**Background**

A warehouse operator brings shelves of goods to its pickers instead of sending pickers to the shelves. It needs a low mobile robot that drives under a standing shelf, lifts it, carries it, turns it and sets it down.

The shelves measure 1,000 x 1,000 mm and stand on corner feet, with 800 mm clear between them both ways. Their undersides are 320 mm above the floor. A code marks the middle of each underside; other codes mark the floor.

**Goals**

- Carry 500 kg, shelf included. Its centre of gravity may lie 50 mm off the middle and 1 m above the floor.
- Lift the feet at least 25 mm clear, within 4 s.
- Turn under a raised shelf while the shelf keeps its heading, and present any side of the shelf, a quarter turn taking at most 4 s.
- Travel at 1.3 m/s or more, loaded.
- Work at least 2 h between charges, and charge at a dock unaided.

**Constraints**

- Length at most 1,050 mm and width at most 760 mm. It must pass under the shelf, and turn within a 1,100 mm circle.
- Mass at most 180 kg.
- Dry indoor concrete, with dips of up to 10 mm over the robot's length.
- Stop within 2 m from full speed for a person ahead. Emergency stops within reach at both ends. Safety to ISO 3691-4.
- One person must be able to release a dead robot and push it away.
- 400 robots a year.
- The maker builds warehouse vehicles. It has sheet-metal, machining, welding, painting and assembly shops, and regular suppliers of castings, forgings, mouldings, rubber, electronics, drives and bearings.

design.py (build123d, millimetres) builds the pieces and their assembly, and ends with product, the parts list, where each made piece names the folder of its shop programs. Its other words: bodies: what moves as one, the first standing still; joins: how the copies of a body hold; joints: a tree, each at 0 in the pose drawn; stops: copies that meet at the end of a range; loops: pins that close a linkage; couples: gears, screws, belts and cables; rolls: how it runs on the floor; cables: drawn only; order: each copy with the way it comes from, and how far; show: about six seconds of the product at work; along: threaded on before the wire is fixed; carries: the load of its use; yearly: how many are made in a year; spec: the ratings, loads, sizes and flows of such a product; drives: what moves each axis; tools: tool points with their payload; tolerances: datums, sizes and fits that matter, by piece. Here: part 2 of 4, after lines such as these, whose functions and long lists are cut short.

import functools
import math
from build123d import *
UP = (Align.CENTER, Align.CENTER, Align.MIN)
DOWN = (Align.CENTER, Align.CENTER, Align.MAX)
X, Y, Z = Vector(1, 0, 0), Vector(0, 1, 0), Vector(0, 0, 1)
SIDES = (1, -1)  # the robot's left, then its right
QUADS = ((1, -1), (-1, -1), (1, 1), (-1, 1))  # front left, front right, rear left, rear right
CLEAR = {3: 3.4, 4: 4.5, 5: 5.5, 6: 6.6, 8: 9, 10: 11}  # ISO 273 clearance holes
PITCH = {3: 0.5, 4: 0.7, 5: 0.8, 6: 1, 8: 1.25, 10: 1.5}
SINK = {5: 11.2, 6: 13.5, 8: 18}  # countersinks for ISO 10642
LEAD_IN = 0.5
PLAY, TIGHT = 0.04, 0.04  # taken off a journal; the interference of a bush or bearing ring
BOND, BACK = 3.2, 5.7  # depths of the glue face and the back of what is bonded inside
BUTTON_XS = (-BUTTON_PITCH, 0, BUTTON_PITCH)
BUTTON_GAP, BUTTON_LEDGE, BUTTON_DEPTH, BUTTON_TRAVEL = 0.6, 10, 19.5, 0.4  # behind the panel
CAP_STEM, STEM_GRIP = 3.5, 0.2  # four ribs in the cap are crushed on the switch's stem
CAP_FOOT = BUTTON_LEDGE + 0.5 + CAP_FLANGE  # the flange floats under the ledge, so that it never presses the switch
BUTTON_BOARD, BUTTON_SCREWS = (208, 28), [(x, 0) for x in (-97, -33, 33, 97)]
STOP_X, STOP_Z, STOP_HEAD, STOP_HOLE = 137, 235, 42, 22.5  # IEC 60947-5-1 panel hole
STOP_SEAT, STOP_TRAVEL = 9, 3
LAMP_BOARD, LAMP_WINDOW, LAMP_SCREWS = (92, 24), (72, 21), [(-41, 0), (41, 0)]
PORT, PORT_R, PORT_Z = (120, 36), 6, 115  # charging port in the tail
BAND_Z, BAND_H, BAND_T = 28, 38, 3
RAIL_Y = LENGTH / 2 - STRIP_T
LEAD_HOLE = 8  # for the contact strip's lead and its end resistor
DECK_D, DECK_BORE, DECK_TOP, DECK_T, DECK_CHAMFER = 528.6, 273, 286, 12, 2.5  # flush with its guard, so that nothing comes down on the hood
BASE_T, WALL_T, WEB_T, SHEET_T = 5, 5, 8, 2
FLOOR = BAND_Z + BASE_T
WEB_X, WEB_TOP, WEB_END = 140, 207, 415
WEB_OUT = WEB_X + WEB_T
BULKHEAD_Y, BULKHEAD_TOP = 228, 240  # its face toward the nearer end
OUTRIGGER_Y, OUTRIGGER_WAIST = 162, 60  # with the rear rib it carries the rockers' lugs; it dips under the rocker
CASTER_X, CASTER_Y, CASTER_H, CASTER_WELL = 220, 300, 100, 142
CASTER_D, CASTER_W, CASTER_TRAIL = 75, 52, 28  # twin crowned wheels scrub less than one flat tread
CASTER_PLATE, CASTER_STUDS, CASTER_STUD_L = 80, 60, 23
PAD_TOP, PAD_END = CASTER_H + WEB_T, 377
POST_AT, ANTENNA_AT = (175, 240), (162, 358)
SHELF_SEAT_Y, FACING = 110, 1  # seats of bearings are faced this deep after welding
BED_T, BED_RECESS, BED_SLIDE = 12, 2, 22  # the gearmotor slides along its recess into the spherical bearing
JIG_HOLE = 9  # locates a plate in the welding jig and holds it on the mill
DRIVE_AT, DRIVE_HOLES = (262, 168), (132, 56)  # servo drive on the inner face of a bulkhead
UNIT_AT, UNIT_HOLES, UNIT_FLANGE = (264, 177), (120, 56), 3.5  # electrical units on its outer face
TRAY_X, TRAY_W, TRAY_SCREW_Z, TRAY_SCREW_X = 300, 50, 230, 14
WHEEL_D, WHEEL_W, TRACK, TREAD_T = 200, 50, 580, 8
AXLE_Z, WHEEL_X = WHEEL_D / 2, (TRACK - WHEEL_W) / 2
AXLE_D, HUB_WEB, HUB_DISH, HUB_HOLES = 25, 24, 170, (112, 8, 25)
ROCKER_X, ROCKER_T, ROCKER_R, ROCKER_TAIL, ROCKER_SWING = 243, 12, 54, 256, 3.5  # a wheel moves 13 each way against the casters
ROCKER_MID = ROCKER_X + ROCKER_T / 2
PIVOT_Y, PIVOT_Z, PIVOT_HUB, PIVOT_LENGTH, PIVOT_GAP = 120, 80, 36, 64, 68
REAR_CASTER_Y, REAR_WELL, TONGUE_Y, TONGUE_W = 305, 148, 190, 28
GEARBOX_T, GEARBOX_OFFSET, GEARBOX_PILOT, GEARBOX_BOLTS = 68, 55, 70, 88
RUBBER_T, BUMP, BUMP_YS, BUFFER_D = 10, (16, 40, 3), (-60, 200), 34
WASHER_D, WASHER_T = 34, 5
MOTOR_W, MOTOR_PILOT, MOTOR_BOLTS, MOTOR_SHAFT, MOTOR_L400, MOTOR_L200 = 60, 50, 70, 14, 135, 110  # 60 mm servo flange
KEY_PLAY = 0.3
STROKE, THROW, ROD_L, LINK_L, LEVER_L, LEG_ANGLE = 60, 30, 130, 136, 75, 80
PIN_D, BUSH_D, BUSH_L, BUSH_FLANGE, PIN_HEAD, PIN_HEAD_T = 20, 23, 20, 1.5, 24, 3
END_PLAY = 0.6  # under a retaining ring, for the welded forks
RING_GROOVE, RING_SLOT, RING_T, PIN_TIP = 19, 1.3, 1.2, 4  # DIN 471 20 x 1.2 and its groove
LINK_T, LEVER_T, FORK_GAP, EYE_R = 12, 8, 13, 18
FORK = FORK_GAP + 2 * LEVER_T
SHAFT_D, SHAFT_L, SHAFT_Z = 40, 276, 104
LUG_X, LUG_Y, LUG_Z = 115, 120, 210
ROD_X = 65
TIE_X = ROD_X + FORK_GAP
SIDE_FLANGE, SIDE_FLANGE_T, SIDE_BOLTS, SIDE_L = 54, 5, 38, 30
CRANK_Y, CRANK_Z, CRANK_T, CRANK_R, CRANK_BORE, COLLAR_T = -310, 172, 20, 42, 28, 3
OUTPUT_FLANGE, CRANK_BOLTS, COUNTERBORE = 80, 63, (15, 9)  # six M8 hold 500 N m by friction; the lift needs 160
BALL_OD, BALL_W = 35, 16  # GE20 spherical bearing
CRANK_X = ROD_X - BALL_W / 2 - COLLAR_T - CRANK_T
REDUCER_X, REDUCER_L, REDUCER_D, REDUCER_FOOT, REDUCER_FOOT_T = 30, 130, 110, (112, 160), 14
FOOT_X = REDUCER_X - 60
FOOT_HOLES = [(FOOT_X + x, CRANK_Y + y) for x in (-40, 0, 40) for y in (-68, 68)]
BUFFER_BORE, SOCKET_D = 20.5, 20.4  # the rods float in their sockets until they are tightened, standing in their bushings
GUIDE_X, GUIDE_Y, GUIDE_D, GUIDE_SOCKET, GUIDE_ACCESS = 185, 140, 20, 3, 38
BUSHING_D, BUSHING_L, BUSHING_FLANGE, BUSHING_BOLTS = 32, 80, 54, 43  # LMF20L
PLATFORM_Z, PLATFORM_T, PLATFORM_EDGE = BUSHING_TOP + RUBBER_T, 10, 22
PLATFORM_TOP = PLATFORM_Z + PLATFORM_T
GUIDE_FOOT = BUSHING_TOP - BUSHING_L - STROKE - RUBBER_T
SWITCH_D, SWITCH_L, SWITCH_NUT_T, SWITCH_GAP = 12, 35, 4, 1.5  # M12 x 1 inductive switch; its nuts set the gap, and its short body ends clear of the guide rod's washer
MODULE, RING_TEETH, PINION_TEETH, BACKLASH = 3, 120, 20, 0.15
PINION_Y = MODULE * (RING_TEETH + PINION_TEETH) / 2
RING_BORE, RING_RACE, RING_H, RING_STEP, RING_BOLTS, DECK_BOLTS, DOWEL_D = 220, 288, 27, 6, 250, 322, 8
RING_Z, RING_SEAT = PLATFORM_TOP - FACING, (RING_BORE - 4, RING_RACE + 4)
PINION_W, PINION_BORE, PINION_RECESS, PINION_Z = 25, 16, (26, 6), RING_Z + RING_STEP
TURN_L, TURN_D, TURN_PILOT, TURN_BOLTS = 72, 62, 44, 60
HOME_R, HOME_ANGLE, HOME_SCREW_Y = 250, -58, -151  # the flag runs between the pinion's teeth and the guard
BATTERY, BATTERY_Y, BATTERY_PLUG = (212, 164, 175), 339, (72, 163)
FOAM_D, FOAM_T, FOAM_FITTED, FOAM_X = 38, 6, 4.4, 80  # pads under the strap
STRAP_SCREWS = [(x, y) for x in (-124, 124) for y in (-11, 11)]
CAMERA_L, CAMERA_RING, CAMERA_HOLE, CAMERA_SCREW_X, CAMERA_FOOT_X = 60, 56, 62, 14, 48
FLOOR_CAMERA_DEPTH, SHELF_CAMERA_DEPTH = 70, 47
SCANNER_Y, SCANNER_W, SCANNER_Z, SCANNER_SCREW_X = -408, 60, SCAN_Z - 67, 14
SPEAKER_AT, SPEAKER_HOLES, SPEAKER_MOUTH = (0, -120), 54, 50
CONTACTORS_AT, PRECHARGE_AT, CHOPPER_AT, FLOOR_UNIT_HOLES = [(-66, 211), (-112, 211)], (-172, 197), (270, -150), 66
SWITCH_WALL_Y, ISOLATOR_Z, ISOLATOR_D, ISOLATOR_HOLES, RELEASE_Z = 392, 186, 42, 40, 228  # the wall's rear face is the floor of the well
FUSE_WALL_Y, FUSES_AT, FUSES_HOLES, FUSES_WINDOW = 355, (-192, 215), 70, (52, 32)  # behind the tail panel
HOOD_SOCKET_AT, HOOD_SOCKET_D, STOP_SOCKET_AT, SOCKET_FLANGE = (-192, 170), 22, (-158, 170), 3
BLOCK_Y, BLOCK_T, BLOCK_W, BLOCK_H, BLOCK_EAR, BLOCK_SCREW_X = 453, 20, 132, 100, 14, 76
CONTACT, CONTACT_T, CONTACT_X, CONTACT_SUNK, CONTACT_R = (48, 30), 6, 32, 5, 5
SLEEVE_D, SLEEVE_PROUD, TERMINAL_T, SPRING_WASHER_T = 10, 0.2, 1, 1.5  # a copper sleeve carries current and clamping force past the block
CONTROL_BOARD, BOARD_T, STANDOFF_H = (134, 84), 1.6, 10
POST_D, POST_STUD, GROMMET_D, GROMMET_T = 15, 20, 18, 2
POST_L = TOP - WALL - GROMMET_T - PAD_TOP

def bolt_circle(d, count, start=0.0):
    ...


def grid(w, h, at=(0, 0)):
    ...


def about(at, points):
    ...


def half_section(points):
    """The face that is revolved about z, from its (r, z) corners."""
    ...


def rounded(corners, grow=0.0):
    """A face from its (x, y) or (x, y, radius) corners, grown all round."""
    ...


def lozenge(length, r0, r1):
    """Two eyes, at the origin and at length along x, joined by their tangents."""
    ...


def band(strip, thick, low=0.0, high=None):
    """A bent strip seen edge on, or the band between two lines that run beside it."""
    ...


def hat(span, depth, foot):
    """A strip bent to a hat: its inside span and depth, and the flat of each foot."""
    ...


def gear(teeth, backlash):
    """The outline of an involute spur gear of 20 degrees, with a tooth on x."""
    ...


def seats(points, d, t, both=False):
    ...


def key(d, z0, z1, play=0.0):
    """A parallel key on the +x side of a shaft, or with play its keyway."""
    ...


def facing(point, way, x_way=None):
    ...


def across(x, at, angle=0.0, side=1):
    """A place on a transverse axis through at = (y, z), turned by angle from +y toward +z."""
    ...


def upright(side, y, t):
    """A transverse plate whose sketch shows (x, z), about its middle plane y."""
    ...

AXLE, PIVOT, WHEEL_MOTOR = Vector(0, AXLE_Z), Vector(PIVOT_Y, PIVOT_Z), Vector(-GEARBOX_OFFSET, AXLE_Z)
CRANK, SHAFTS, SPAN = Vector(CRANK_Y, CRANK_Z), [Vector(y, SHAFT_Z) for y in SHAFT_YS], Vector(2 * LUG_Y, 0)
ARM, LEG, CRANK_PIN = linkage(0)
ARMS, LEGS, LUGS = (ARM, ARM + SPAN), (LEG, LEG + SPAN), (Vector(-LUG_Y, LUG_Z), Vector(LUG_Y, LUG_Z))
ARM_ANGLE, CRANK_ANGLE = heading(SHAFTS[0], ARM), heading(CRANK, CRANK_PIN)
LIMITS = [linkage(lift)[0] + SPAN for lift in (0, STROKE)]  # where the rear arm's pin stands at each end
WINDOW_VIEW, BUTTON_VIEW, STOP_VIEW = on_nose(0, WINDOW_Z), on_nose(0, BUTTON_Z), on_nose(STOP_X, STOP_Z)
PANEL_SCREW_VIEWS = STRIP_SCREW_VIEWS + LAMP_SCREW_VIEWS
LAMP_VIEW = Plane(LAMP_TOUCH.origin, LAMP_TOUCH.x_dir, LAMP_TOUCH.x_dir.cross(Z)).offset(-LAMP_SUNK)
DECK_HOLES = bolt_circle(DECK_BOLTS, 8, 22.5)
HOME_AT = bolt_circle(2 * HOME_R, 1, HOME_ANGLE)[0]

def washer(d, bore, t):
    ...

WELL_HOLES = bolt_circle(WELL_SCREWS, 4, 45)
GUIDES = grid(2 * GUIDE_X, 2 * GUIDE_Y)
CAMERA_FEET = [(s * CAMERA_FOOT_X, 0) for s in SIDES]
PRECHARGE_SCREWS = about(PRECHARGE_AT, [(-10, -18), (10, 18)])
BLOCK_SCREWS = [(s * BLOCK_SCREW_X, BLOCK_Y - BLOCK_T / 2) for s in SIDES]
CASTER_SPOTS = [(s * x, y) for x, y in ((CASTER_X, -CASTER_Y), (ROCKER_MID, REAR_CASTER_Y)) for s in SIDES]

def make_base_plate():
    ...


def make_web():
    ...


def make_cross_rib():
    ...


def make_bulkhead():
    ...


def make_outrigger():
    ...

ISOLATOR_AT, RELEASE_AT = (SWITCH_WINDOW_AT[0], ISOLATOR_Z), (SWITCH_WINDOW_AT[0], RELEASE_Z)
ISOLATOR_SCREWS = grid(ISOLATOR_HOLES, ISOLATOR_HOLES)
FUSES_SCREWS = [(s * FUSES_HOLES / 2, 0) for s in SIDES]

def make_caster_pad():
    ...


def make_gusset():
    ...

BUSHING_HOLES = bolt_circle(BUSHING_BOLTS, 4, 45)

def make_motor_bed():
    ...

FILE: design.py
def make_rocker_lug():
    """An eye for the pivot pin; its foot stands on the base plate, its back against the outrigger."""
    back, foot = OUTRIGGER_Y - PIVOT_Y, FLOOR - PIVOT_Z
    with BuildPart() as p:
        with BuildSketch():
            add(rounded([(-EYE_R, foot), (back, foot), (back, 0), (12, EYE_R, 10), (-EYE_R, EYE_R, EYE_R)]))
        extrude(amount=LEVER_T)
        add(seats([(0, 0)], PIN_D, LEVER_T, both=True), mode=Mode.SUBTRACT)
    return p.part


def turned(outside, inside=0.0):
    """A turned piece from its outer (r, z) corners, bottom to top, and its bore."""
    with BuildPart() as p:
        revolve(half_section([(inside / 2, outside[0][1]), *outside, (inside / 2, outside[-1][1])]), Axis.Z)
    return p.part


# ---- Wheel drives
GEARBOX_HOLES = bolt_circle(GEARBOX_BOLTS, 4, 45)
MOTOR_HOLES = bolt_circle(MOTOR_BOLTS, 4, 45)


def sole(y, swing):
    """The ends of the rocker's face that lies on the rubber stop at y after that swing."""
    ends = [PIVOT + (Vector(y + s * BUMP[1] / 2, FLOOR + RUBBER_T) - PIVOT).rotate(Axis.Z, -swing) for s in (-1, 1)]
    return [(p.X, p.Y, 3) for p in ends]


def make_rocker():
    nose, heel, arch = sole(BUMP_YS[0], ROCKER_SWING), sole(BUMP_YS[1], -ROCKER_SWING), OUTRIGGER_WAIST + 6
    beam = [nose[0], nose[1][:2], (PIVOT_Y + 18, PIVOT_Z - 30, 20), (OUTRIGGER_Y - 6, arch, 8), (OUTRIGGER_Y + WEB_T + 4, arch, 6), *heel, (ROCKER_TAIL, CASTER_H - 12, 5),
            (ROCKER_TAIL, CASTER_H), (TONGUE_Y - 5, CASTER_H), (PIVOT_Y, PIVOT_Z + 34), (15, AXLE_Z + 50), (-38, AXLE_Z + 36), (nose[0][0], AXLE_Z - 25, 15)]
    with BuildPart() as p:
        with BuildSketch():
            with Locations(-AXLE):
                add(rounded(beam))
            Circle(ROCKER_R)
            with Locations(PIVOT - AXLE):
                Circle(PIVOT_HUB / 2 + 0.1, mode=Mode.SUBTRACT)
            with Locations(*GEARBOX_HOLES):
                Circle(CLEAR[8] / 2, mode=Mode.SUBTRACT)
        extrude(amount=ROCKER_T)
        add(seats([(0, 0)], GEARBOX_PILOT, ROCKER_T, both=True), mode=Mode.SUBTRACT)
    return p.part


def plain_round(d, length):
    """The outer corners of a round bar with both ends chamfered, about its middle."""
    return [(d / 2 - LEAD_IN, -length / 2), (d / 2, LEAD_IN - length / 2), (d / 2, length / 2 - LEAD_IN), (d / 2 - LEAD_IN, length / 2)]


def bush_housing(d, length, depth):
    """A bar with a seat for a flanged bush at each end."""
    with BuildPart() as p:
        add(turned(plain_round(d, length)))
        for end in SIDES:
            with Locations(facing((0, 0, end * length / 2), Z * end)):
                CounterSinkHole(BUSH_D / 2, BUSH_D / 2 + LEAD_IN, depth, counter_sink_angle=90)
            with Locations(facing((0, 0, end * (length / 2 - depth)), Z * -end)):  # the drill's point
                Cone(BUSH_D / 2, 0, 0.3 * BUSH_D, align=UP, mode=Mode.SUBTRACT)
    return p.part


def make_rocker_hub():
    return bush_housing(PIVOT_HUB, PIVOT_LENGTH, PIVOT_LENGTH / 2 + 1)


def make_rocker_pad():
    """Carries a rear caster; its tongue is welded on the rocker's tail."""
    edge = CASTER_PLATE / 2
    half = [(TONGUE_W / 2, TONGUE_Y - REAR_CASTER_Y, 5), (TONGUE_W / 2, BULKHEAD_Y + 6 - REAR_CASTER_Y, 10), (edge, -edge - 4, 10), (edge, edge, 8)]
    with BuildPart() as p:
        with BuildSketch():
            add(rounded(half + [(-c[0], *c[1:]) for c in half[::-1]]))
            with GridLocations(CASTER_STUDS, CASTER_STUDS, 2, 2):
                Circle(CLEAR[8] / 2, mode=Mode.SUBTRACT)
        extrude(amount=ROCKER_T)
    return p.part


def make_bump_stop():
    with BuildPart() as p:
        with BuildSketch():
            RectangleRounded(*BUMP)
        extrude(amount=RUBBER_T)
    return p.part


HUB_D = WHEEL_D - 2 * TREAD_T
HUB_BORE = [(AXLE_D / 2 + LEAD_IN, 0), (AXLE_D / 2, LEAD_IN), (AXLE_D / 2, HUB_WEB), (HUB_DISH / 2 - 2, HUB_WEB), (HUB_DISH / 2, HUB_WEB + 2), (HUB_DISH / 2, WHEEL_W)]
HUB_LIGHTENING = bolt_circle(*HUB_HOLES[:2], 22.5)


def make_wheel_hub():
    with BuildPart() as p:
        revolve(half_section([*HUB_BORE, (HUB_D / 2, WHEEL_W), (HUB_D / 2, 0)]), Axis.Z)
        with Locations(*HUB_LIGHTENING):
            Hole(HUB_HOLES[2] / 2)
        add(key(AXLE_D, 0, HUB_WEB, KEY_PLAY), mode=Mode.SUBTRACT)
    return p.part


def make_tread():
    with BuildPart() as p:
        revolve(Plane.XZ * rounded([(HUB_D / 2, 0), (WHEEL_D / 2, 0, 4), (WHEEL_D / 2, WHEEL_W, 4), (HUB_D / 2, WHEEL_W)]), Axis.Z)
    return p.part


WASHER_PROFILE = [(WASHER_D / 2, 0), (WASHER_D / 2, WASHER_T - 1), (WASHER_D / 2 - 1, WASHER_T)]


def make_end_washer():
    return turned(WASHER_PROFILE, CLEAR[10])


# ---- Pins and lift
JOURNAL, SHANK = (PIN_D - PLAY) / 2, (PIN_D + PLAY) / 2  # radii: one runs in a bush, the other is pressed into an H7 eye
CRANK_TIGHT = 0.06  # a heavy press fit: the crank pin is overhung, and its grip alone keeps it in the crank
CRANK_SHANK = (PIN_D + CRANK_TIGHT) / 2


def ring_end(z):
    """The grooved tip of a pin whose retaining ring lies at z."""
    return [(JOURNAL, z), (RING_GROOVE / 2, z), (RING_GROOVE / 2, z + RING_SLOT), (JOURNAL, z + RING_SLOT), (JOURNAL, z + PIN_TIP - 1), (JOURNAL - 1, z + PIN_TIP)]


def pin_profile(grip):
    return [(PIN_HEAD / 2 - LEAD_IN, -PIN_HEAD_T), (PIN_HEAD / 2, LEAD_IN - PIN_HEAD_T), (PIN_HEAD / 2, 0), (SHANK, 0), (SHANK, LEVER_T - 1), (JOURNAL, LEVER_T - 0.5), *ring_end(grip)]


LINK_GRIP, LEG_GRIP, PIVOT_GRIP, BALL_GRIP = FORK + END_PLAY, FORK + FORK_GAP + END_PLAY, PIVOT_GAP + 2 * LEVER_T + END_PLAY, COLLAR_T + BALL_W + 0.1
CRANK_PIN_PROFILE = [(CRANK_SHANK - 1, 1 - CRANK_T), (CRANK_SHANK, 2 - CRANK_T), (CRANK_SHANK, 0), (PIN_HEAD / 2, 0), (PIN_HEAD / 2, COLLAR_T), (JOURNAL, COLLAR_T), *ring_end(BALL_GRIP)]
SIDE_PROFILE = [(JOURNAL - 1, -SIDE_L), (JOURNAL, 1 - SIDE_L), (JOURNAL, 0), (SIDE_FLANGE / 2, 0), (SIDE_FLANGE / 2, SIDE_FLANGE_T - LEAD_IN), (SIDE_FLANGE / 2 - LEAD_IN, SIDE_FLANGE_T)]
SIDE_HOLES = bolt_circle(SIDE_BOLTS, 4, 45)


def make_link_pin():
    return turned(pin_profile(LINK_GRIP))


def make_leg_pin():
    return turned(pin_profile(LEG_GRIP))


def make_pivot_pin():
    return turned(pin_profile(PIVOT_GRIP))


def make_crank_pin():
    return turned(CRANK_PIN_PROFILE)


def make_side_shaft():
    with BuildPart() as p:
        add(turned(SIDE_PROFILE))
        with Locations(*((x, y, SIDE_FLANGE_T) for x, y in SIDE_HOLES)):
            CounterSinkHole(CLEAR[5] / 2, SINK[5] / 2, counter_sink_angle=90)
    return p.part


SHAFT_SEAT_DEPTH = 26


def make_lever_shaft():
    return bush_housing(SHAFT_D, SHAFT_L, SHAFT_SEAT_DEPTH)


def make_lever():
    with BuildPart() as p:
        with BuildSketch():
            add(lozenge(LEVER_L, 28, EYE_R + 1))
            Circle(SHAFT_D / 2 + 0.1, mode=Mode.SUBTRACT)
        extrude(amount=LEVER_T)
        add(seats([(LEVER_L, 0)], PIN_D, LEVER_T, both=True), mode=Mode.SUBTRACT)
    return p.part


def rod(length, big_end=BUSH_D):
    """A flat bar with a bored eye at each end."""
    with BuildPart() as p:
        with BuildSketch() as s:
            Circle(max(EYE_R, big_end / 2 + 9))
            with Locations((length, 0)):
                Circle(EYE_R)
            Rectangle(length, 24, align=(Align.MIN, Align.CENTER))
            fillet([v for v in s.vertices() if abs(abs(v.Y) - 12) < 0.01], 15)
        extrude(amount=LINK_T)
        add(seats([(0, 0)], big_end, LINK_T) + seats([(length, 0)], BUSH_D, LINK_T), mode=Mode.SUBTRACT)
    return p.part


def make_link():
    return rod(LINK_L)


def make_tie_rod():
    return rod(SPAN.X)


def make_connecting_rod():
    return rod(ROD_L, BALL_OD - TIGHT)


CRANK_DOWEL, CRANK_HOLES = (CRANK_BOLTS / 2, 0), [p for k, p in enumerate(bolt_circle(CRANK_BOLTS, 8)) if k % 4]


def make_crank():
    with BuildPart() as p:
        with BuildSketch():
            add(lozenge(THROW, CRANK_R, 20), rotation=180)
        extrude(amount=CRANK_T)
        for at, d in (((0, 0), CRANK_BORE), ((-THROW, 0), PIN_D), (CRANK_DOWEL, DOWEL_D)):
            add(seats([at], d, CRANK_T, both=True), mode=Mode.SUBTRACT)
        with Locations(*((x, y, CRANK_T) for x, y in CRANK_HOLES)):
            CounterBoreHole(CLEAR[8] / 2, COUNTERBORE[0] / 2, COUNTERBORE[1])
    return p.part


RING_HOLES, DOWELS = bolt_circle(RING_BOLTS, 8, 22.5), bolt_circle(RING_BOLTS, 2)
TURN_HOLES = grid(TURN_BOLTS, TURN_BOLTS)
PLATFORM_CLAMPS = grid(150, 290)
HOME_SCREWS = [(HOME_AT[0] + s * 12, HOME_SCREW_Y) for s in SIDES]
PLATFORM_TAPS = {4: WELL_HOLES, 5: CAMERA_FEET + HOME_SCREWS, 8: RING_HOLES}


def make_platform():
    x, y = GUIDE_X + PLATFORM_EDGE, GUIDE_Y + PLATFORM_EDGE
    half = [(x, -y, 21), (x, 45 - y, 21), (152, -75, 20), (152, 75, 20), (x, y - 45, 21), (x, y, 21), (45, y, 15), (45, PINION_Y + 45, 15)]
    with BuildPart() as p:
        with BuildSketch():
            add(rounded(half + [(-c[0], *c[1:]) for c in half[::-1]]))
            Circle(CAMERA_HOLE / 2, mode=Mode.SUBTRACT)
            with PolarLocations(81, 6, 30):
                Circle(23, mode=Mode.SUBTRACT)
            with Locations(*GUIDES):
                Circle(CLEAR[10] / 2, mode=Mode.SUBTRACT)
            with Locations(*PLATFORM_CLAMPS):
                Circle(JIG_HOLE / 2, mode=Mode.SUBTRACT)
            for size, points in PLATFORM_TAPS.items():
                with Locations(*points):
                    Circle(size / 2, mode=Mode.SUBTRACT)
        extrude(amount=PLATFORM_T)
        with BuildSketch(Plane.XY.offset(PLATFORM_T)):
            Circle(RING_SEAT[1] / 2)
            Circle(RING_SEAT[0] / 2, mode=Mode.SUBTRACT)
        extrude(amount=-FACING, mode=Mode.SUBTRACT)
        add(seats([(0, PINION_Y)], TURN_PILOT, PLATFORM_T, both=True) + seats(DOWELS, DOWEL_D, PLATFORM_T - FACING), mode=Mode.SUBTRACT)
        with Locations(*((x, y + PINION_Y, PLATFORM_T) for x, y in TURN_HOLES)):
            CounterSinkHole(CLEAR[6] / 2, SINK[6] / 2, counter_sink_angle=90)
        with Locations(*(facing((x, y, GUIDE_SOCKET), -Z) for x, y in GUIDES)):
            add(seats([(0, 0)], SOCKET_D, GUIDE_SOCKET), mode=Mode.SUBTRACT)
    return p.part


def make_platform_lug():
    length, foot = PLATFORM_Z - LUG_Z, 44
    with BuildPart() as p:
        with BuildSketch():
            Circle(EYE_R + 1)
            Polygon((-3, -EYE_R - 0.7), (length, -foot / 2), (length, foot / 2), (-3, EYE_R + 0.7), align=None)
        extrude(amount=LEVER_T)
        add(seats([(0, 0)], PIN_D, LEVER_T, both=True), mode=Mode.SUBTRACT)
    return p.part


GUIDE_L, GUIDE_TAP = PLATFORM_Z + GUIDE_SOCKET - GUIDE_FOOT, 28


def make_guide_rod():
    with BuildPart() as p:
        add(turned(plain_round(GUIDE_D, GUIDE_L)))
        for end in SIDES:
            with Locations(facing((0, 0, end * GUIDE_L / 2), Z * end)):
                Hole(5, GUIDE_TAP - 4)
                Hole((10 - PITCH[10]) / 2, GUIDE_TAP)
    return p.part


def make_lift_buffer():
    return washer(BUFFER_D, BUFFER_BORE, RUBBER_T)


def make_pinion():
    with BuildPart() as p:
        with BuildSketch():
            add(gear(PINION_TEETH, BACKLASH))
        extrude(amount=PINION_W)
        with Locations((0, 0, PINION_W)):
            CounterBoreHole(PINION_BORE / 2, PINION_RECESS[0] / 2, PINION_RECESS[1])
        Cone(PINION_BORE / 2 + LEAD_IN, PINION_BORE / 2, LEAD_IN, align=UP, mode=Mode.SUBTRACT)
        add(key(PINION_BORE, 0, PINION_W, KEY_PLAY), mode=Mode.SUBTRACT)
    return p.part


# ---- Brackets, trays and posts
HOME_PLATE_T = 3


def make_home_plate():
    reach = HOME_SCREW_Y - HOME_AT[1]
    with BuildPart() as p:
        with BuildSketch():
            add(rounded([(-20, reach + 8, 4), (-20, reach - 12, 10), (-10, 0), (10, 0), (20, reach - 12, 10), (20, reach + 8, 4)]))
            Circle(10)
            with Locations(*about((-HOME_AT[0], -HOME_AT[1]), HOME_SCREWS)):
                Circle(CLEAR[5] / 2, mode=Mode.SUBTRACT)
            Circle(SWITCH_D / 2 + 0.25, mode=Mode.SUBTRACT)
        extrude(amount=HOME_PLATE_T)
    return p.part


FLOOR_CAMERA_HAT, SHELF_CAMERA_HAT = hat(CAMERA_HOLE, FLOOR_CAMERA_DEPTH, 24), hat(CAMERA_HOLE, SHELF_CAMERA_DEPTH, 24)
SCANNER_HAT = hat(CAMERA_HOLE, SCANNER_Z - PAD_TOP - SHEET_T, 24)
STRAP_HAT = hat(BATTERY[0] + 1, BATTERY[2] + FOAM_FITTED, 23)
CAMERA_HAT_W, SCANNER_HAT_W, STRAP_W, BATTERY_TRAY_W = 30, 36, 40, 2 * WEB_X - 12
BATTERY_TRAY = (BATTERY[1] + 1 - 2 * SHEET_T, [(90, SHEET_T, 18)])
CABLE_TRAY = (2 * BULKHEAD_Y - 2 * SHEET_T, [(90, SHEET_T, 19)])


def bracket(strip, width, holes):
    """A bent strip with holes (x, z, size of the screw) through its level flats."""
    with BuildPart() as p:
        extrude(band(strip, SHEET_T), amount=width / 2, both=True)
        for x, z, size in holes:
            with Locations(facing((x, 0, z), Y)):
                Hole(CLEAR[size] / 2)
    return p.part


def make_floor_camera_bracket():
    return bracket(FLOOR_CAMERA_HAT, CAMERA_HAT_W, [(s * x, 0, size) for s in SIDES for x, size in ((CAMERA_SCREW_X, 4), (CAMERA_FOOT_X, 5))])


def make_shelf_camera_bracket():
    return bracket(SHELF_CAMERA_HAT, CAMERA_HAT_W, [(s * x, 0, size) for s in SIDES for x, size in ((CAMERA_SCREW_X, 4), (CAMERA_FOOT_X, 5))])


def make_scanner_bracket():
    return bracket(SCANNER_HAT, SCANNER_HAT_W, [(s * x, 0, size) for s in SIDES for x, size in ((SCANNER_SCREW_X, 4), (CAMERA_FOOT_X, 5))])


def make_battery_strap():
    return bracket(STRAP_HAT, STRAP_W, [(x, y, 5) for x, y in STRAP_SCREWS])


def make_battery_pad():
    return turned([(FOAM_D / 2, 0), (FOAM_D / 2, FOAM_T)])


def make_battery_tray():
    return bracket(BATTERY_TRAY, BATTERY_TRAY_W, [(y, x, 5) for x, y in STRAP_SCREWS])


def make_cable_tray():
    with BuildPart() as p:
        extrude(band(CABLE_TRAY, SHEET_T), amount=TRAY_W / 2, both=True)
        with BuildSketch(Plane.XZ):  # slots for cable ties
            with GridLocations(80, TRAY_W - 14, 5, 2):
                SlotOverall(12, 4)
        extrude(amount=-SHEET_T, mode=Mode.SUBTRACT)
        with Locations(*(facing((0, BULKHEAD_TOP + 2 * SHEET_T - TRAY_SCREW_Z, s * TRAY_SCREW_X), X) for s in SIDES)):
            Hole(CLEAR[5] / 2)
    return p.part


POST_TAP = 16
POST_FOOT_TAP = 19
POST_PROFILE = [(POST_D / 2, 0), (POST_D / 2, POST_L - LEAD_IN), (POST_D / 2 - LEAD_IN, POST_L)]
POST_BAR_Z = POST_L - 30


def make_hood_post():
    with BuildPart() as p:
        add(turned(POST_PROFILE))
        with Locations((0, 0, POST_L)):
            Hole(2.5, POST_TAP - 3)
            Hole((5 - PITCH[5]) / 2, POST_TAP)
        with Locations(facing((0, 0, 0), -Z)):
            Hole(4, POST_FOOT_TAP - 4)
            Hole((8 - PITCH[8]) / 2, POST_FOOT_TAP)
        with Locations(facing((0, 0, POST_BAR_Z), X)):  # for a tommy bar
            Hole(2.5)
    return p.part


def make_hood_washer():
    return washer(GROMMET_D, CLEAR[5], GROMMET_T)


CONTACTS = [(s * CONTACT_X, PORT_Z - FLOOR) for s in SIDES]
CONTACT_POCKET = (CONTACT[0] + 0.4, CONTACT[1] + 0.4, CONTACT_R)


def make_charge_block():
    half = [(BLOCK_SCREW_X + 9, 0), (BLOCK_SCREW_X + 9, BLOCK_EAR), (BLOCK_W / 2, BLOCK_EAR, 4.5), (BLOCK_W / 2, BLOCK_H, 6)]
    with BuildPart() as p:
        with BuildSketch():
            add(rounded(half + [(-c[0], *c[1:]) for c in half[::-1]]))
            with Locations(*CONTACTS):
                Circle(SLEEVE_D / 2 + 0.1, mode=Mode.SUBTRACT)
        extrude(amount=BLOCK_T)
        with BuildSketch(Plane.XY.offset(BLOCK_T)):
            with Locations(*CONTACTS):
                RectangleRounded(*CONTACT_POCKET)
        extrude(amount=-CONTACT_SUNK, mode=Mode.SUBTRACT)
        with Locations(*(facing((x, 0, BLOCK_T / 2), Y) for x, _ in BLOCK_SCREWS)):
            Hole(CLEAR[5] / 2, BLOCK_EAR + 1)
    return p.part


def make_charge_contact():
    with BuildPart() as p:
        with BuildSketch():
            RectangleRounded(*CONTACT, CONTACT_R)
        extrude(amount=CONTACT_T)
        with Locations((0, 0, CONTACT_T)):
            CounterSinkHole(CLEAR[6] / 2, SINK[6] / 2, counter_sink_angle=90)
    return p.part


SLEEVE_L = BLOCK_T - CONTACT_SUNK + SLEEVE_PROUD


def make_contact_sleeve():
    return washer(SLEEVE_D, CLEAR[6], SLEEVE_L)


def bare_board(size, holes, d):
    with BuildPart() as p:
        with BuildSketch():
            Rectangle(*size)
            with Locations(*holes):
                Circle(d / 2, mode=Mode.SUBTRACT)
        extrude(amount=BOARD_T)
    return p.part


def make_control_board():
    return bare_board(CONTROL_BOARD, grid(*UNIT_HOLES), 4.3)


def make_button_board():
    return bare_board(BUTTON_BOARD, BUTTON_SCREWS, 3.2)


def make_lamp_board():
    return bare_board(LAMP_BOARD, LAMP_SCREWS, 3.2)


# ---- Standard parts
HEX_KEY = {4: 3, 5: 4, 6: 5, 8: 6, 10: 8}


def socket_screw(profile, d, length, across_flats, depth):
    with BuildPart() as p:
        revolve(half_section([(0, -length), (d / 2 - 0.5, -length), (d / 2, 0.5 - length), *profile, (0, profile[-1][1])]), Axis.Z)
        with BuildSketch(Plane.XY.offset(profile[-1][1])):
            RegularPolygon(across_flats / 2, 6, major_radius=False)
        extrude(amount=-depth, mode=Mode.SUBTRACT)
    return p.part


@functools.cache
def cap_screw(d, length):
    r = {4: 7, 5: 8.5, 6: 10, 8: 13, 10: 16}[d] / 2
    return socket_screw([(d / 2, 0), (r, 0), (r, 0.9 * d), (r - 0.1 * d, d)], d, length, HEX_KEY[d], 0.55 * d)


@functools.cache
def button_screw(d, length):
    r, h = {4: 7.6, 5: 9.5, 6: 10.5}[d] / 2, 0.55 * d
    return socket_screw([(d / 2, 0), (r, 0), (r, 0.15 * h), (0.9 * r, 0.4 * h), (0.45 * r, h)], d, length, HEX_KEY[d] * 0.8, 0.6 * h)


@functools.cache
def countersunk_screw(d, length):
    return socket_screw([(d / 2, -0.62 * d), (1.12 * d, 0)], d, length, HEX_KEY[d] * 0.8, 0.44 * d)


def set_screw(d, length):
    return socket_screw([(d / 2, 0)], d, length, d / 2, 0.7 * d)


@functools.cache
def tapping_screw(length):
    return socket_screw([(1.45, 0), (2.75, 0), (2.75, 1.4), (1.8, 2.4)], 2.9, length, 2, 1.3)


@functools.cache
def nut(d, across_flats, t):
    with BuildPart() as p:
        with BuildSketch():
            RegularPolygon(across_flats / 2, 6, major_radius=False)
            Circle(d / 2, mode=Mode.SUBTRACT)
        extrude(amount=t)
    return p.part


def make_lock_nut():
    with BuildPart() as p:
        add(nut(8, 13, 6.8))
        add(turned([(6.1, 6.8), (5.2, 9.2)], 8))
    return p.part


def make_terminal():
    """A ring lug for M6 with its barrel along x."""
    with BuildPart() as p:
        with BuildSketch():
            Circle(6)
            Rectangle(10, 7, align=(Align.MIN, Align.CENTER))
            Circle(3.2, mode=Mode.SUBTRACT)
        extrude(amount=TERMINAL_T)
        with Locations(facing((9, 0, 3.5), X)):
            Cylinder(3.4, 11, align=UP)
    return p.part


def make_panel_nut():
    """Its plate is bonded behind a lap; its collar passes through."""
    with BuildPart() as p:
        with BuildSketch(Plane.XY.offset(BOND - BACK - 0.2)):
            RectangleRounded(20, 9, 3)
        extrude(amount=-1.2)
        Cylinder(3.2, 6, align=DOWN)
        Hole(2)
    return p.part

def make_dowel():
    return turned([(DOWEL_D / 2 - 0.8, 0), (DOWEL_D / 2, 0.8), (DOWEL_D / 2, 19.2), (DOWEL_D / 2 - 0.8, 20)])


def make_retaining_ring():
    with BuildPart() as p:
        with BuildSketch():
            with Locations((-0.5, 0)):
                Circle(11.8)
            with Locations((11.4, 0)):
                RectangleRounded(4.2, 10, 1.5)
            Circle(RING_GROOVE / 2, mode=Mode.SUBTRACT)
            Rectangle(20, 1.5, align=(Align.MIN, Align.CENTER), mode=Mode.SUBTRACT)
        extrude(amount=RING_T)
    return p.part


def make_flanged_bush():
    return turned([((BUSH_D + TIGHT) / 2, -BUSH_L), ((BUSH_D + TIGHT) / 2, 0), (15, 0), (15, BUSH_FLANGE)], PIN_D)


def make_grommet():
    return turned([(LEAD_HOLE / 2 + 0.15, -BAND_T), (LEAD_HOLE / 2 + 0.15, 0), (5.5, 0), (5.5, 1.5), (4.5, 2.5)], 4.5)


def make_standoff():
    with BuildPart() as p:
        add(nut(4, 7, STANDOFF_H))
        Cylinder(2.5, 2, align=UP)
        Cylinder(2, WALL_T, align=DOWN)
    return p.part


def make_ball():
    with BuildPart() as p:
        Sphere(14.5)
        Cylinder(15, BALL_W, mode=Mode.INTERSECT)
        Hole(PIN_D / 2)
    return p.part


def make_ball_race():
    with BuildPart() as p:
        Cylinder(BALL_OD / 2, LINK_T)
        Sphere(14.55, mode=Mode.SUBTRACT)
    return p.part


def make_ball_bushing():
    with BuildPart() as p:
        add(turned([(BUSHING_D / 2 - 1, WEB_T - BUSHING_L), (BUSHING_D / 2, WEB_T + 1 - BUSHING_L), (BUSHING_D / 2, 0), (BUSHING_FLANGE / 2, 0), (BUSHING_FLANGE / 2, WEB_T)], GUIDE_D + 0.05))
        with Locations(*BUSHING_HOLES):
            Hole(CLEAR[5] / 2)
    return p.part


# ---- Bought drive units
def servo_stator(length):
    """Flange, winding, brake and encoder cap below z = 0; the plugs stand on +y."""
    with BuildPart() as p:
        with BuildSketch():
            RectangleRounded(MOTOR_W, MOTOR_W, 4)
        extrude(amount=-8)
        with BuildSketch(Plane.XY.offset(-8)):
            Rectangle(MOTOR_W, MOTOR_W)
            with GridLocations(MOTOR_W, MOTOR_W, 2, 2):
                RectangleRounded(23, 23, 5, mode=Mode.SUBTRACT)
        extrude(amount=62 - length)
        with Locations((0, 0, 54 - length)):  # brake
            Cylinder(29, 32, align=DOWN)
        with Locations((0, 0, 22 - length)):  # encoder
            Cylinder(26, 22, align=DOWN)
        Cylinder(MOTOR_PILOT / 2 - 0.02, 3, align=UP)
        with Locations(*((x, MOTOR_W / 2, -45) for x in (-9, 9))):
            Box(14, 24, 20)
        with Locations(*MOTOR_HOLES):
            Hole(CLEAR[5] / 2)
        add(turned([(7.05, 13 - length), (7.05, 59.7 - length), (18.5, 59.7 - length), (18.5, -14.7), (7.05, -14.7), (7.05, 3)]), mode=Mode.SUBTRACT)
    return p.part


def servo_rotor(length):
    r = MOTOR_SHAFT / 2
    with BuildPart() as p:
        add(turned([(r, 14 - length), (r, 60 - length), (18, 60 - length), (18, -15), (r, -15), (r, 23.5), (r - 0.5, 24)]))
        add(key(MOTOR_SHAFT, 6, 22))
    return p.part


def make_reducer_input():
    """The keyed sleeve and first pinion of a reducer, from the motor's flange face."""
    with BuildPart() as p:
        add(turned([(12, 4), (12, 25), (10, 25), (10, 46)]))
        Cylinder(MOTOR_SHAFT / 2, 24.3, align=UP, mode=Mode.SUBTRACT)
        add(key(MOTOR_SHAFT, 0, 24.3, 0.3), mode=Mode.SUBTRACT)
    return p.part


def motor_side(place):
    """What a reducer's case leaves free for the motor's pilot, its screws and the input."""
    room = Solid.revolve(half_section([(0, 0), (MOTOR_PILOT / 2, 0), (MOTOR_PILOT / 2, 3.3), (10.5, 3.3), (10.5, 3.8), (12.05, 3.8), (12.05, 25.2), (10.5, 25.2), (10.5, 46.5), (0, 46.5)]), 360, Axis.Z)
    return [s.moved(place) for s in (room, *(Solid.make_cylinder(2.5, 11, Plane((x, y, 0))) for x, y in MOTOR_HOLES))]


def grown(profile):
    """The room in a case for a turned output: 0.05 all round it, 0.2 at its shoulders."""
    peak = max(range(len(profile)), key=lambda k: profile[k][0])
    return half_section([(0, profile[0][1] - 0.2), *((r + 0.05, z + (-0.2 if k <= peak else 0.2)) for k, (r, z) in enumerate(profile)), (0, profile[-1][1] + 0.2)])


AXLE_SHOULDER = WHEEL_X - ROCKER_X
AXLE_END = AXLE_SHOULDER + HUB_WEB - 1
AXLE_PROFILE = [(12, -58), (12, -40), (44, -40), (44, -22), (17.5, -22), (17.5, AXLE_SHOULDER)]
CRANK_SHOULDER = CRANK_X - REDUCER_X
CARRIER_PROFILE = [(42, 26 - REDUCER_L), (42, -20), (OUTPUT_FLANGE / 2, -20), (OUTPUT_FLANGE / 2, CRANK_SHOULDER)]
OUTPUT_TAP = 17
PINION_SHOULDER = PINION_Z - PLATFORM_Z
PINION_END = PINION_SHOULDER + PINION_W - PINION_RECESS[1] - 0.5
TURN_PROFILE = [(23, 26 - TURN_L), (23, -18), (12.5, -18), (12.5, PINION_SHOULDER)]


def output_shaft(profile, d, end, tap, sun=None):
    """The last wheel or planet carrier of a reducer with its keyed shaft."""
    shoulder = profile[-1][1]
    with BuildPart() as p:
        add(turned([*profile, (d / 2, shoulder), (d / 2, end - LEAD_IN), (d / 2 - LEAD_IN, end)]))
        add(key(d, shoulder + 1, end - 1))
        with Locations((0, 0, end)):
            Hole(tap / 2, 2.4 * tap)
        if sun:
            with Locations((0, 0, -sun)):
                Cylinder(10.5, 46.5, align=UP, mode=Mode.SUBTRACT)
    return p.part


def make_output_flange():
    """The lift reducer's last planet carrier, with its spigot, six threads and a dowel hole."""
    spigot = CRANK_BORE / 2 - 0.01
    with BuildPart() as p:
        add(turned([*CARRIER_PROFILE, (spigot, CRANK_SHOULDER), (spigot, CRANK_SHOULDER + 8 - LEAD_IN), (spigot - LEAD_IN, CRANK_SHOULDER + 8)]))
        with Locations(Plane.XY.offset(CRANK_SHOULDER)):
            with Locations(*CRANK_HOLES):
                Hole(4, OUTPUT_TAP)
            with Locations(CRANK_DOWEL):
                Hole(DOWEL_D / 2 + 0.02, 12)
        with Locations((0, 0, -REDUCER_L)):
            Cylinder(10.5, 46.5, align=UP, mode=Mode.SUBTRACT)
    return p.part


def make_wheel_gearbox():
    with BuildPart() as p:
        with BuildSketch():
            add(lozenge(GEARBOX_OFFSET, 52, 43), rotation=180)
        extrude(amount=-GEARBOX_T)
        chamfer(p.faces().sort_by(Axis.Z)[0].edges(), 2)
        Cylinder(GEARBOX_PILOT / 2 - 0.02, ROCKER_T - 2, align=UP)
        revolve(grown(AXLE_PROFILE), Axis.Z, mode=Mode.SUBTRACT)
        add(motor_side(Pos(-GEARBOX_OFFSET, 0, -GEARBOX_T)), mode=Mode.SUBTRACT)
        with Locations((-GEARBOX_OFFSET + 10, 0, -31)):
            Box(6, 10, 18, mode=Mode.SUBTRACT)
        with Locations(*GEARBOX_HOLES):
            Hole(4, 17)
    return p.part


REDUCER_RISE = CRANK_Z - PAD_TOP + BED_RECESS


def make_lift_reducer():
    foot = Plane((0, -REDUCER_RISE, FOOT_X - REDUCER_X), X, Y)
    with BuildPart() as p:
        add(turned([(43, -REDUCER_L), (43, 18 - REDUCER_L), (REDUCER_D / 2, 18 - REDUCER_L), (REDUCER_D / 2, -4), (REDUCER_D / 2 - 4, 0)]))
        with BuildSketch(foot):
            RectangleRounded(*REDUCER_FOOT[::-1], 10)
            with Locations(*((y - CRANK_Y, x - FOOT_X) for x, y in FOOT_HOLES)):
                Circle(CLEAR[10] / 2, mode=Mode.SUBTRACT)
        extrude(amount=REDUCER_FOOT_T)
        with BuildSketch(foot):
            Rectangle(84, 100)
        extrude(amount=40)
        revolve(grown(CARRIER_PROFILE), Axis.Z, mode=Mode.SUBTRACT)
        add(motor_side(Pos(0, 0, -REDUCER_L)), mode=Mode.SUBTRACT)
    return p.part


def make_turn_reducer():
    with BuildPart() as p:
        Cylinder(TURN_D / 2, TURN_L, align=DOWN)
        with BuildSketch():
            RectangleRounded(TURN_BOLTS + 16, TURN_BOLTS + 16, 8)
            with Locations(*TURN_HOLES):
                Circle(3, mode=Mode.SUBTRACT)
        extrude(amount=-12)
        with BuildSketch(Plane.XY.offset(-TURN_L)):
            RectangleRounded(MOTOR_W + 3, MOTOR_W + 3, 4)
        extrude(amount=16)
        Cylinder(TURN_PILOT / 2 - 0.02, 6, align=UP)
        revolve(grown(TURN_PROFILE), Axis.Z, mode=Mode.SUBTRACT)
        add(motor_side(Pos(0, 0, -TURN_L)), mode=Mode.SUBTRACT)
    return p.part


RACE = RING_RACE / 2


def make_inner_ring():
    with BuildPart() as p:
        add(turned([(RACE, 0), (RACE, 12), (RACE + 4, 16), (RACE, 20), (RACE, RING_H)], RING_BORE))
        with Locations(*((x, y, RING_H) for x, y in RING_HOLES)):
            CounterBoreHole(CLEAR[8] / 2, COUNTERBORE[0] / 2, COUNTERBORE[1])
        with Locations(*DOWELS):
            Hole(DOWEL_D / 2 + 0.02, 12)
    return p.part


def make_outer_ring():
    with BuildPart() as p:
        with BuildSketch(Plane.XY.offset(RING_STEP)):
            add(gear(RING_TEETH, 0))
        extrude(amount=RING_H)
        add(turned([(RACE + 0.05, 0), (RACE + 0.05, 11.95), (RACE + 4.1, 16), (RACE + 0.05, 20.05), (RACE + 0.05, 40)]), mode=Mode.SUBTRACT)
        with Locations(*DECK_HOLES):
            Hole(4)
    return p.part


def make_caster_plate():
    with BuildPart() as p:
        with BuildSketch(Plane.XY.offset(CASTER_H)):
            RectangleRounded(CASTER_PLATE, CASTER_PLATE, 8)
        extrude(amount=-4)
        add(turned([(14, 78), (14, 81), (8, 81), (8, 88), (32, 88), (32, CASTER_H - 4)]))
        with Locations(*((x, y, CASTER_H) for x, y in grid(CASTER_STUDS, CASTER_STUDS))):
            Cylinder(4, CASTER_STUD_L, align=UP)
    return p.part


def make_caster_fork():
    with BuildPart() as p:
        with BuildSketch(Plane.YZ):
            add(rounded([(-26, 84), (CASTER_TRAIL - 10, CASTER_D / 2 - 12, 10), (CASTER_TRAIL + 13, CASTER_D / 2 - 12, 10), (26, 84)]))
        extrude(amount=CASTER_W / 2 + 5, both=True)
        with Locations((0, 0, 84)):
            Box(CASTER_W + 1, 100, 80, align=DOWN, mode=Mode.SUBTRACT)
        add(turned([(35, 81.1), (35, 87.95)], 16.1))
        with Locations((0, CASTER_TRAIL, CASTER_D / 2)):
            Cylinder(5, CASTER_W + 18, rotation=(0, 90, 0))
    return p.part


def make_caster_wheel():
    r, edge = CASTER_D / 2, CASTER_W / 2
    with BuildPart() as p:
        with BuildSketch(Plane.XZ):
            with BuildLine():
                ThreePointArc((r - 2, 1), (r, (edge + 1) / 2), (r - 2, edge))
                Polyline((r - 2, edge), (5.03, edge), (5.03, 0), (9, 0), (9, 1), (r - 2, 1))
            make_face()
            mirror(about=Plane.XZ)
        revolve(axis=Axis.Z)
    return p.part


# ---- Bought electrics
def electrical_unit(size, holes, fins=0, row=15):
    """A case on a flange with holes for M4; its keyed sockets stand on the +y edge, row from the wall"""
    w, h, t = size
    with BuildPart() as p:
        with BuildSketch():
            RectangleRounded(2 * max(abs(x) for x, _ in holes) + 10, h, 3)
            with Locations(*holes):
                Circle(CLEAR[4] / 2, mode=Mode.SUBTRACT)
        extrude(amount=UNIT_FLANGE)
        with BuildSketch():
            RectangleRounded(w, h, 2)
        extrude(amount=t)
        if fins:
            with Locations((0, 0, t)):
                with GridLocations(w / (fins + 1), 0, fins, 1):
                    Box(4, h, 6, align=DOWN, mode=Mode.SUBTRACT)
        with Locations((0, h / 2, row)):
            Box(w - 8, 12, 14)
    return p.part


def make_servo_drive():
    with BuildPart() as p:
        add(electrical_unit((116, 90, 30), grid(*DRIVE_HOLES), fins=11))
        with Locations((0, 10, 15)):  # terminals of the 48 V bus, at both ends
            Box(128, 22, 16)
    return p.part


ROW_HOLES = [(s * UNIT_HOLES[0] / 2, 0) for s in SIDES]
FLOOR_HOLES = [(s * FLOOR_UNIT_HOLES / 2, 0) for s in SIDES]


def make_battery():
    with BuildPart() as p:
        Box(*BATTERY, align=UP)
        fillet(p.edges().filter_by(Axis.Z), 8)
        fillet(p.edges().group_by(Axis.Z)[0] + p.edges().group_by(Axis.Z)[-1], 3)
        with Locations(*((s * BATTERY_PLUG[0], -BATTERY[1] / 2, BATTERY_PLUG[1]) for s in SIDES)):  # power plug, data plug
            Box(44, 24, 20)
    return p.part


def make_fuse_panel():
    with BuildPart() as p:
        with BuildSketch():
            RectangleRounded(FUSES_HOLES + 12, 50, 4)
            with Locations(*FUSES_SCREWS):
                Circle(CLEAR[4] / 2, mode=Mode.SUBTRACT)
        extrude(amount=UNIT_FLANGE)
        Box(58, 50, 22, align=UP)
        Box(*(size - 4 for size in FUSES_WINDOW), WALL_T + 10, align=DOWN)  # terminals, through the wall
        with Locations((0, 0, 22)):  # fuses
            with GridLocations(16, 0, 3, 1):
                Box(6, 20, 10, align=UP)
    return p.part


def make_brake_chopper():
    with BuildPart() as p:
        with BuildSketch():
            RectangleRounded(FLOOR_UNIT_HOLES + 16, 80, 4)
            with Locations(*FLOOR_HOLES):
                Circle(CLEAR[5] / 2, mode=Mode.SUBTRACT)
        extrude(amount=3)
        Box(50, 80, 40, align=UP)
        with Locations((0, -8, 40)):  # fins
            with GridLocations(0, 9, 1, 7):
                Box(50, 4, 12, align=DOWN, mode=Mode.SUBTRACT)
    return p.part


def make_precharge_resistor():
    with BuildPart() as p:
        with BuildSketch():
            RectangleRounded(30, 46, 3)
            with Locations(*about((-PRECHARGE_AT[0], -PRECHARGE_AT[1]), PRECHARGE_SCREWS)):
                Circle(CLEAR[4] / 2, mode=Mode.SUBTRACT)
        extrude(amount=UNIT_FLANGE)
        Box(12, 46, 16, align=UP)
    return p.part


def spindle_seat(z):
    """The room that holds a switch's spindle, from that depth out."""
    return turned([(6.05, z - 4.2), (6.05, z + 0.2), (4.05, z + 0.2), (4.05, 10)])


def spindle(z, top):
    return [(6, z - 4), (6, z), (4, z), (4, top)]


def make_isolator():
    with BuildPart() as p:
        with BuildSketch():
            RectangleRounded(ISOLATOR_HOLES + 10, ISOLATOR_HOLES + 10, 5)
            with Locations(*ISOLATOR_SCREWS):
                Circle(CLEAR[4] / 2, mode=Mode.SUBTRACT)
        extrude(amount=UNIT_FLANGE)
        Cylinder(ISOLATOR_D / 2, 50, align=DOWN)
        add(spindle_seat(-12), mode=Mode.SUBTRACT)
    return p.part


def make_isolator_handle():
    with BuildPart() as p:
        add(turned([*spindle(-12, 4), (20, 4), (20, 10), (18, 12)]))
        with BuildSketch(Plane.XY.offset(12)):
            SlotOverall(35, 10, rotation=90)
        extrude(amount=20, taper=3)
        with Locations(facing((0, -9, 22), X)):  # for a padlock
            Hole(3.5)
    return p.part


def make_release_switch():
    with BuildPart() as p:
        add(turned([(9, -40), (9, -24), (11, -24), (11, 0), (14, 0), (14, 3), (12, 5)]))
        add(spindle_seat(-12), mode=Mode.SUBTRACT)
    return p.part


def make_release_barrel():
    with BuildPart() as p:
        add(turned([*spindle(-12, 5.5), (8, 5.5), (8, 7.5)]))
        with Locations((0, 0, 7.5)):  # for the key
            Box(1.6, 6, 14, align=DOWN, mode=Mode.SUBTRACT)
    return p.part


def panel_socket(d):
    """A round connector: one thread passes through the wall, the other takes the plug's ring."""
    return turned([(d / 2, -WALL_T - 10), (d / 2, 0), (d / 2 + 3, 0), (d / 2 + 3, SOCKET_FLANGE), (d / 2, SOCKET_FLANGE), (d / 2, SOCKET_FLANGE + 10)])


def angled_plug(d):
    """From the socket's flange out; the cable leaves along x."""
    with BuildPart() as p:
        add(turned([(d / 2 + 3, 0), (d / 2 + 3, 14), (d / 2, 14), (d / 2, 18 + d)]))
        with Locations(facing((0, 0, 17 + d / 2), X)):
            Cylinder(d / 2 - 2, d + 8, align=UP)
        Cylinder(d / 2, 12, align=UP, mode=Mode.SUBTRACT)
    return p.part


def make_contactor():
    with BuildPart() as p:
        with BuildSketch():
            SlotOverall(FLOOR_UNIT_HOLES + 16, 30)
            with Locations(*FLOOR_HOLES):
                Circle(CLEAR[5] / 2, mode=Mode.SUBTRACT)
        extrude(amount=3)
        Cylinder(22, 58, align=UP)
        with Locations((-11, 0, 58), (11, 0, 58)):
            Cylinder(5, 10, align=UP)
    return p.part


def make_speaker():
    with BuildPart() as p:
        with BuildSketch():
            RectangleRounded(SPEAKER_HOLES + 12, SPEAKER_HOLES + 12, 6)
            with GridLocations(SPEAKER_HOLES, SPEAKER_HOLES, 2, 2):
                Circle(CLEAR[4] / 2, mode=Mode.SUBTRACT)
        extrude(amount=5)
        add(turned([(30, 5), (18, 16), (18, 26)]))
        Cone(26, 8, 8, align=UP, mode=Mode.SUBTRACT)
    return p.part


def make_camera():  # from its back to the face of its ring light
    with BuildPart() as p:
        Box(40, 30, 32, align=UP)
        add(turned([(14, 32), (14, CAMERA_L - 14), (CAMERA_RING / 2, CAMERA_L - 14), (CAMERA_RING / 2, CAMERA_L)]))
        with Locations((0, 0, CAMERA_L)):
            Hole(11, 5)
        with Locations((0, -15, 16)):
            Box(14, 12, 12)
        with Locations(*((s * CAMERA_SCREW_X, 0) for s in SIDES)):
            Hole(2, 8)
    return p.part


def make_scanner():
    with BuildPart() as p:
        with BuildSketch():
            RectangleRounded(SCANNER_W, SCANNER_W, 5)
        extrude(amount=52)
        add(turned([(24, 52), (21, 75), (18, 78)]))
        with Locations((-SCANNER_W / 2, 8, 16)):
            Box(12, 12, 12)
        with Locations(*((s * SCANNER_SCREW_X, 0) for s in SIDES)):
            Hole(2, 8)
    return p.part


def make_switch():  # sensing face at z = 0
    return turned([(3, -SWITCH_L - 5), (3, -SWITCH_L), (SWITCH_D / 2, -SWITCH_L), (SWITCH_D / 2, 0)])


def make_antenna():
    return turned([(4, -WEB_T), (4, 0), (8, 0), (8, 22), (5, 28), (4, 118), (2, 120)])


def make_stop_body():
    with BuildPart() as p:
        add(turned([(9, -46), (9, -30), (11, -30), (11, 0), (19.5, 0), (19.5, 2.5), (18, 3.5), (18, 6.5), (17, 7.5)]))
        add(turned([(9.05, -6 - STOP_TRAVEL), (9.05, 0), (8.05, 0), (8.05, 8)]), mode=Mode.SUBTRACT)
    return p.part


def make_stop_head():
    r = STOP_HEAD / 2
    with BuildPart() as p:
        revolve(Plane.XZ * rounded([(0, -6), (9, -6), (9, 0), (8, 0), (8, 11), (r, 11, 1), (r, 16, 2), (10, 18.5), (9, 17), (5.5, 19, 10), (0, 19)]), Axis.Z)
    return p.part


def make_key_switch():
    with BuildPart() as p:
        Box(12, 12, 4, align=UP)
        add(turned([(3.45, 2 - BUTTON_TRAVEL), (3.45, 3.2), (2.55, 3.2), (2.55, 4)]), mode=Mode.SUBTRACT)
    return p.part


STEM_SEAT = BUTTON_DEPTH - CAP_FOOT


def make_key_plunger():
    return turned([(3.4, 2), (3.4, 3.2), (2.5, 3.2), (2.5, STEM_SEAT), (CAP_STEM / 2, STEM_SEAT), (CAP_STEM / 2, STEM_SEAT + 3)])


# ---- Where things stand
def on_wall(x, y, z, way):
    return facing((x, y, z), way, Z.cross(way))


def flipped(x, y, z):
    return facing((x, y, z), -Z, X)


def spread(place, points, z=0.0, flip=False):
    """Places at these points of another place's plane; flipped ones face its back."""
    return [place * (flipped(x, y, z) if flip else Pos(x, y, z)) for x, y in points]


ORIGIN, HALF_TURN = Location(), Rot(0, 0, 180)
ENDS = (ORIGIN, HALF_TURN)
CASTERS = [Pos(*at) for at in CASTER_SPOTS]
CASTER_SEATS = (PAD_TOP, PAD_TOP, CASTER_H + ROCKER_T, CASTER_H + ROCKER_T)
GEARBOXES = [across(s * ROCKER_X, AXLE, side=s) for s in SIDES]
WHEELS = [across(s * WHEEL_X, AXLE, side=s) for s in SIDES]
LIFT_REDUCER = across(REDUCER_X, CRANK)
TURN_REDUCER = Pos(0, PINION_Y, PLATFORM_Z)
PINION_TURN = Rot(0, 0, 180 / PINION_TEETH)
MOTORS = [*(on_wall(s * (ROCKER_X - GEARBOX_T), WHEEL_MOTOR.X, AXLE_Z, X * s) for s in SIDES), LIFT_REDUCER * Pos(0, 0, -REDUCER_L), TURN_REDUCER * Pos(0, 0, -TURN_L) * Rot(0, 0, -90)]
SIDE_SHAFTS = [across(s * WEB_OUT, at, side=s) for at in SHAFTS for s in SIDES]
FORK_PLATES = (-FORK / 2, FORK_GAP / 2)
LEG_PLATES = [(ROD_X - FORK / 2, TIE_X + FORK_GAP / 2), (TIE_X - FORK / 2, TIE_X + FORK_GAP / 2)]
LINK_PINS = [*(across(s * (LUG_X - FORK / 2), at, side=s) for at in ARMS + LUGS for s in SIDES), across(TIE_X - FORK / 2, LEGS[1])]
LEG_PIN, CRANK_PIN_AT = across(ROD_X - FORK / 2, LEG), across(CRANK_X + CRANK_T, CRANK_PIN)
PIVOT_PINS = [across(s * (ROCKER_MID + PIVOT_GAP / 2 + LEVER_T), PIVOT, side=-s) for s in SIDES]
CRANK_AT = across(CRANK_X, CRANK, CRANK_ANGLE + 180)
DRIVES = [on_wall(sx * DRIVE_AT[0], sy * (BULKHEAD_Y - WALL_T), DRIVE_AT[1], Y * -sy) for sx, sy in QUADS]
BOARD_WALL, RADIO_WALL, COMPUTER_WALL, CONVERTER_WALL = (on_wall(sx * UNIT_AT[0], sy * BULKHEAD_Y, UNIT_AT[1], Y * sy) for sx, sy in QUADS)
UPPER_ROW, LOWER_ROW = (Pos(0, s * UNIT_HOLES[1] / 2) for s in SIDES)
CAMERAS = [facing((0, 0, FLOOR + FLOOR_CAMERA_DEPTH), -Z, -X), Pos(0, 0, PLATFORM_Z - SHELF_CAMERA_DEPTH) * HALF_TURN]
SWITCH_TAIL = LUG_X - FORK / 2 + LINK_GRIP + PIN_TIP + SWITCH_GAP + SWITCH_L + 5
SWITCHES = [*(across(SWITCH_TAIL - SWITCH_L - 5, at, side=-1) for at in LIMITS), Pos(*HOME_AT, DECK_TOP - DECK_T - 5)]
SWITCH_WALLS = [*(across(x, at) for at in LIMITS for x in (WEB_X - SWITCH_NUT_T, WEB_OUT)), *(Pos(*HOME_AT, z) for z in (PLATFORM_TOP - SWITCH_NUT_T, PLATFORM_TOP + HOME_PLATE_T))]
BLOCK = facing((0, BLOCK_Y - BLOCK_T, FLOOR), Y, -X)
TERMINALS = [BLOCK * flipped(x, y, -SLEEVE_PROUD) * Rot(0, 0, turn) for (x, y), turn in zip(CONTACTS, (0, -90))]
STRAP_Z = FLOOR + SHEET_T + BATTERY[2] + FOAM_FITTED
POSTS = grid(2 * POST_AT[0], 2 * POST_AT[1])
LEFT_LAMP = LAMP_VIEW.location
RIGHT_LAMP = on_wall(-LAMP_VIEW.origin.X, LAMP_VIEW.origin.Y, LAMP_VIEW.origin.Z, Vector(-LAMP_VIEW.z_dir.X, LAMP_VIEW.z_dir.Y))
LAMPS = [end * lamp for lamp in (LEFT_LAMP, RIGHT_LAMP) for end in ENDS]
BUTTONS = [BUTTON_VIEW.location * Pos(x, 0) for x in BUTTON_XS]
BUTTON_BOARD_AT = BUTTON_VIEW.location * Pos(0, 0, -BUTTON_DEPTH - BOARD_T)
STOPS = [end * STOP_VIEW.location for end in ENDS]
RAILS = [end * Pos(0, -RAIL_Y, BAND_Z) for end in ENDS]
ISOLATOR, RELEASE = (on_wall(x, SWITCH_WALL_Y, z, Y) for x, z in (ISOLATOR_AT, RELEASE_AT))
FUSES, HOOD_SOCKET, STOP_SOCKET = (on_wall(x, FUSE_WALL_Y, z, Y) for x, z in (FUSES_AT, HOOD_SOCKET_AT, STOP_SOCKET_AT))
HOOD_PLUG, STOP_PLUG = HOOD_SOCKET * Pos(0, 0, SOCKET_FLANGE), STOP_SOCKET * Pos(0, 0, SOCKET_FLANGE) * Rot(0, 0, -90)
PANEL_SCREWS = [HALF_TURN * view.location for view in PANEL_SCREW_VIEWS]
RELAY_ROW = 38


def copies(places, piece):
    return [place * piece for place in places]


if __name__ == "__main__":
    plain_bush, flanged_bush, ring, reducer_input = washer(BUSH_D + TIGHT, PIN_D, LINK_T), make_flanged_bush(), make_retaining_ring(), make_reducer_input()
    assembly = Compound(children=[
        Pos(0, 0, BAND_Z) * make_base_plate(),  # Base plate-1
        *copies([Plane.YZ.offset(x).location for x in (WEB_X, -WEB_OUT)], make_web()),  # Web
        *copies([upright(1, y, WALL_T) for y in (WALL_T / 2 - BULKHEAD_Y, OUTRIGGER_Y + WALL_T / 2)], make_cross_rib()),  # Cross rib
        Pos(0, 0, PAD_TOP - BED_T) * make_motor_bed(),  # Motor bed-1
        *copies([upright(s, WALL_T / 2 - BULKHEAD_Y, WALL_T) for s in SIDES], make_bulkhead()),  # Bulkhead
        *copies([upright(s, WALL_T / 2 - PAD_END, WALL_T) for s in SIDES], make_gusset()),  # Gusset
        *copies([facing((s * CASTER_X, -CASTER_Y, z), -Z * s, X * s) for s, z in zip(SIDES, (PAD_TOP, CASTER_H))], make_caster_pad()),  # Caster pad
        *copies([upright(s, OUTRIGGER_Y + WEB_T / 2, WEB_T) for s in SIDES], make_outrigger()),  # Outrigger
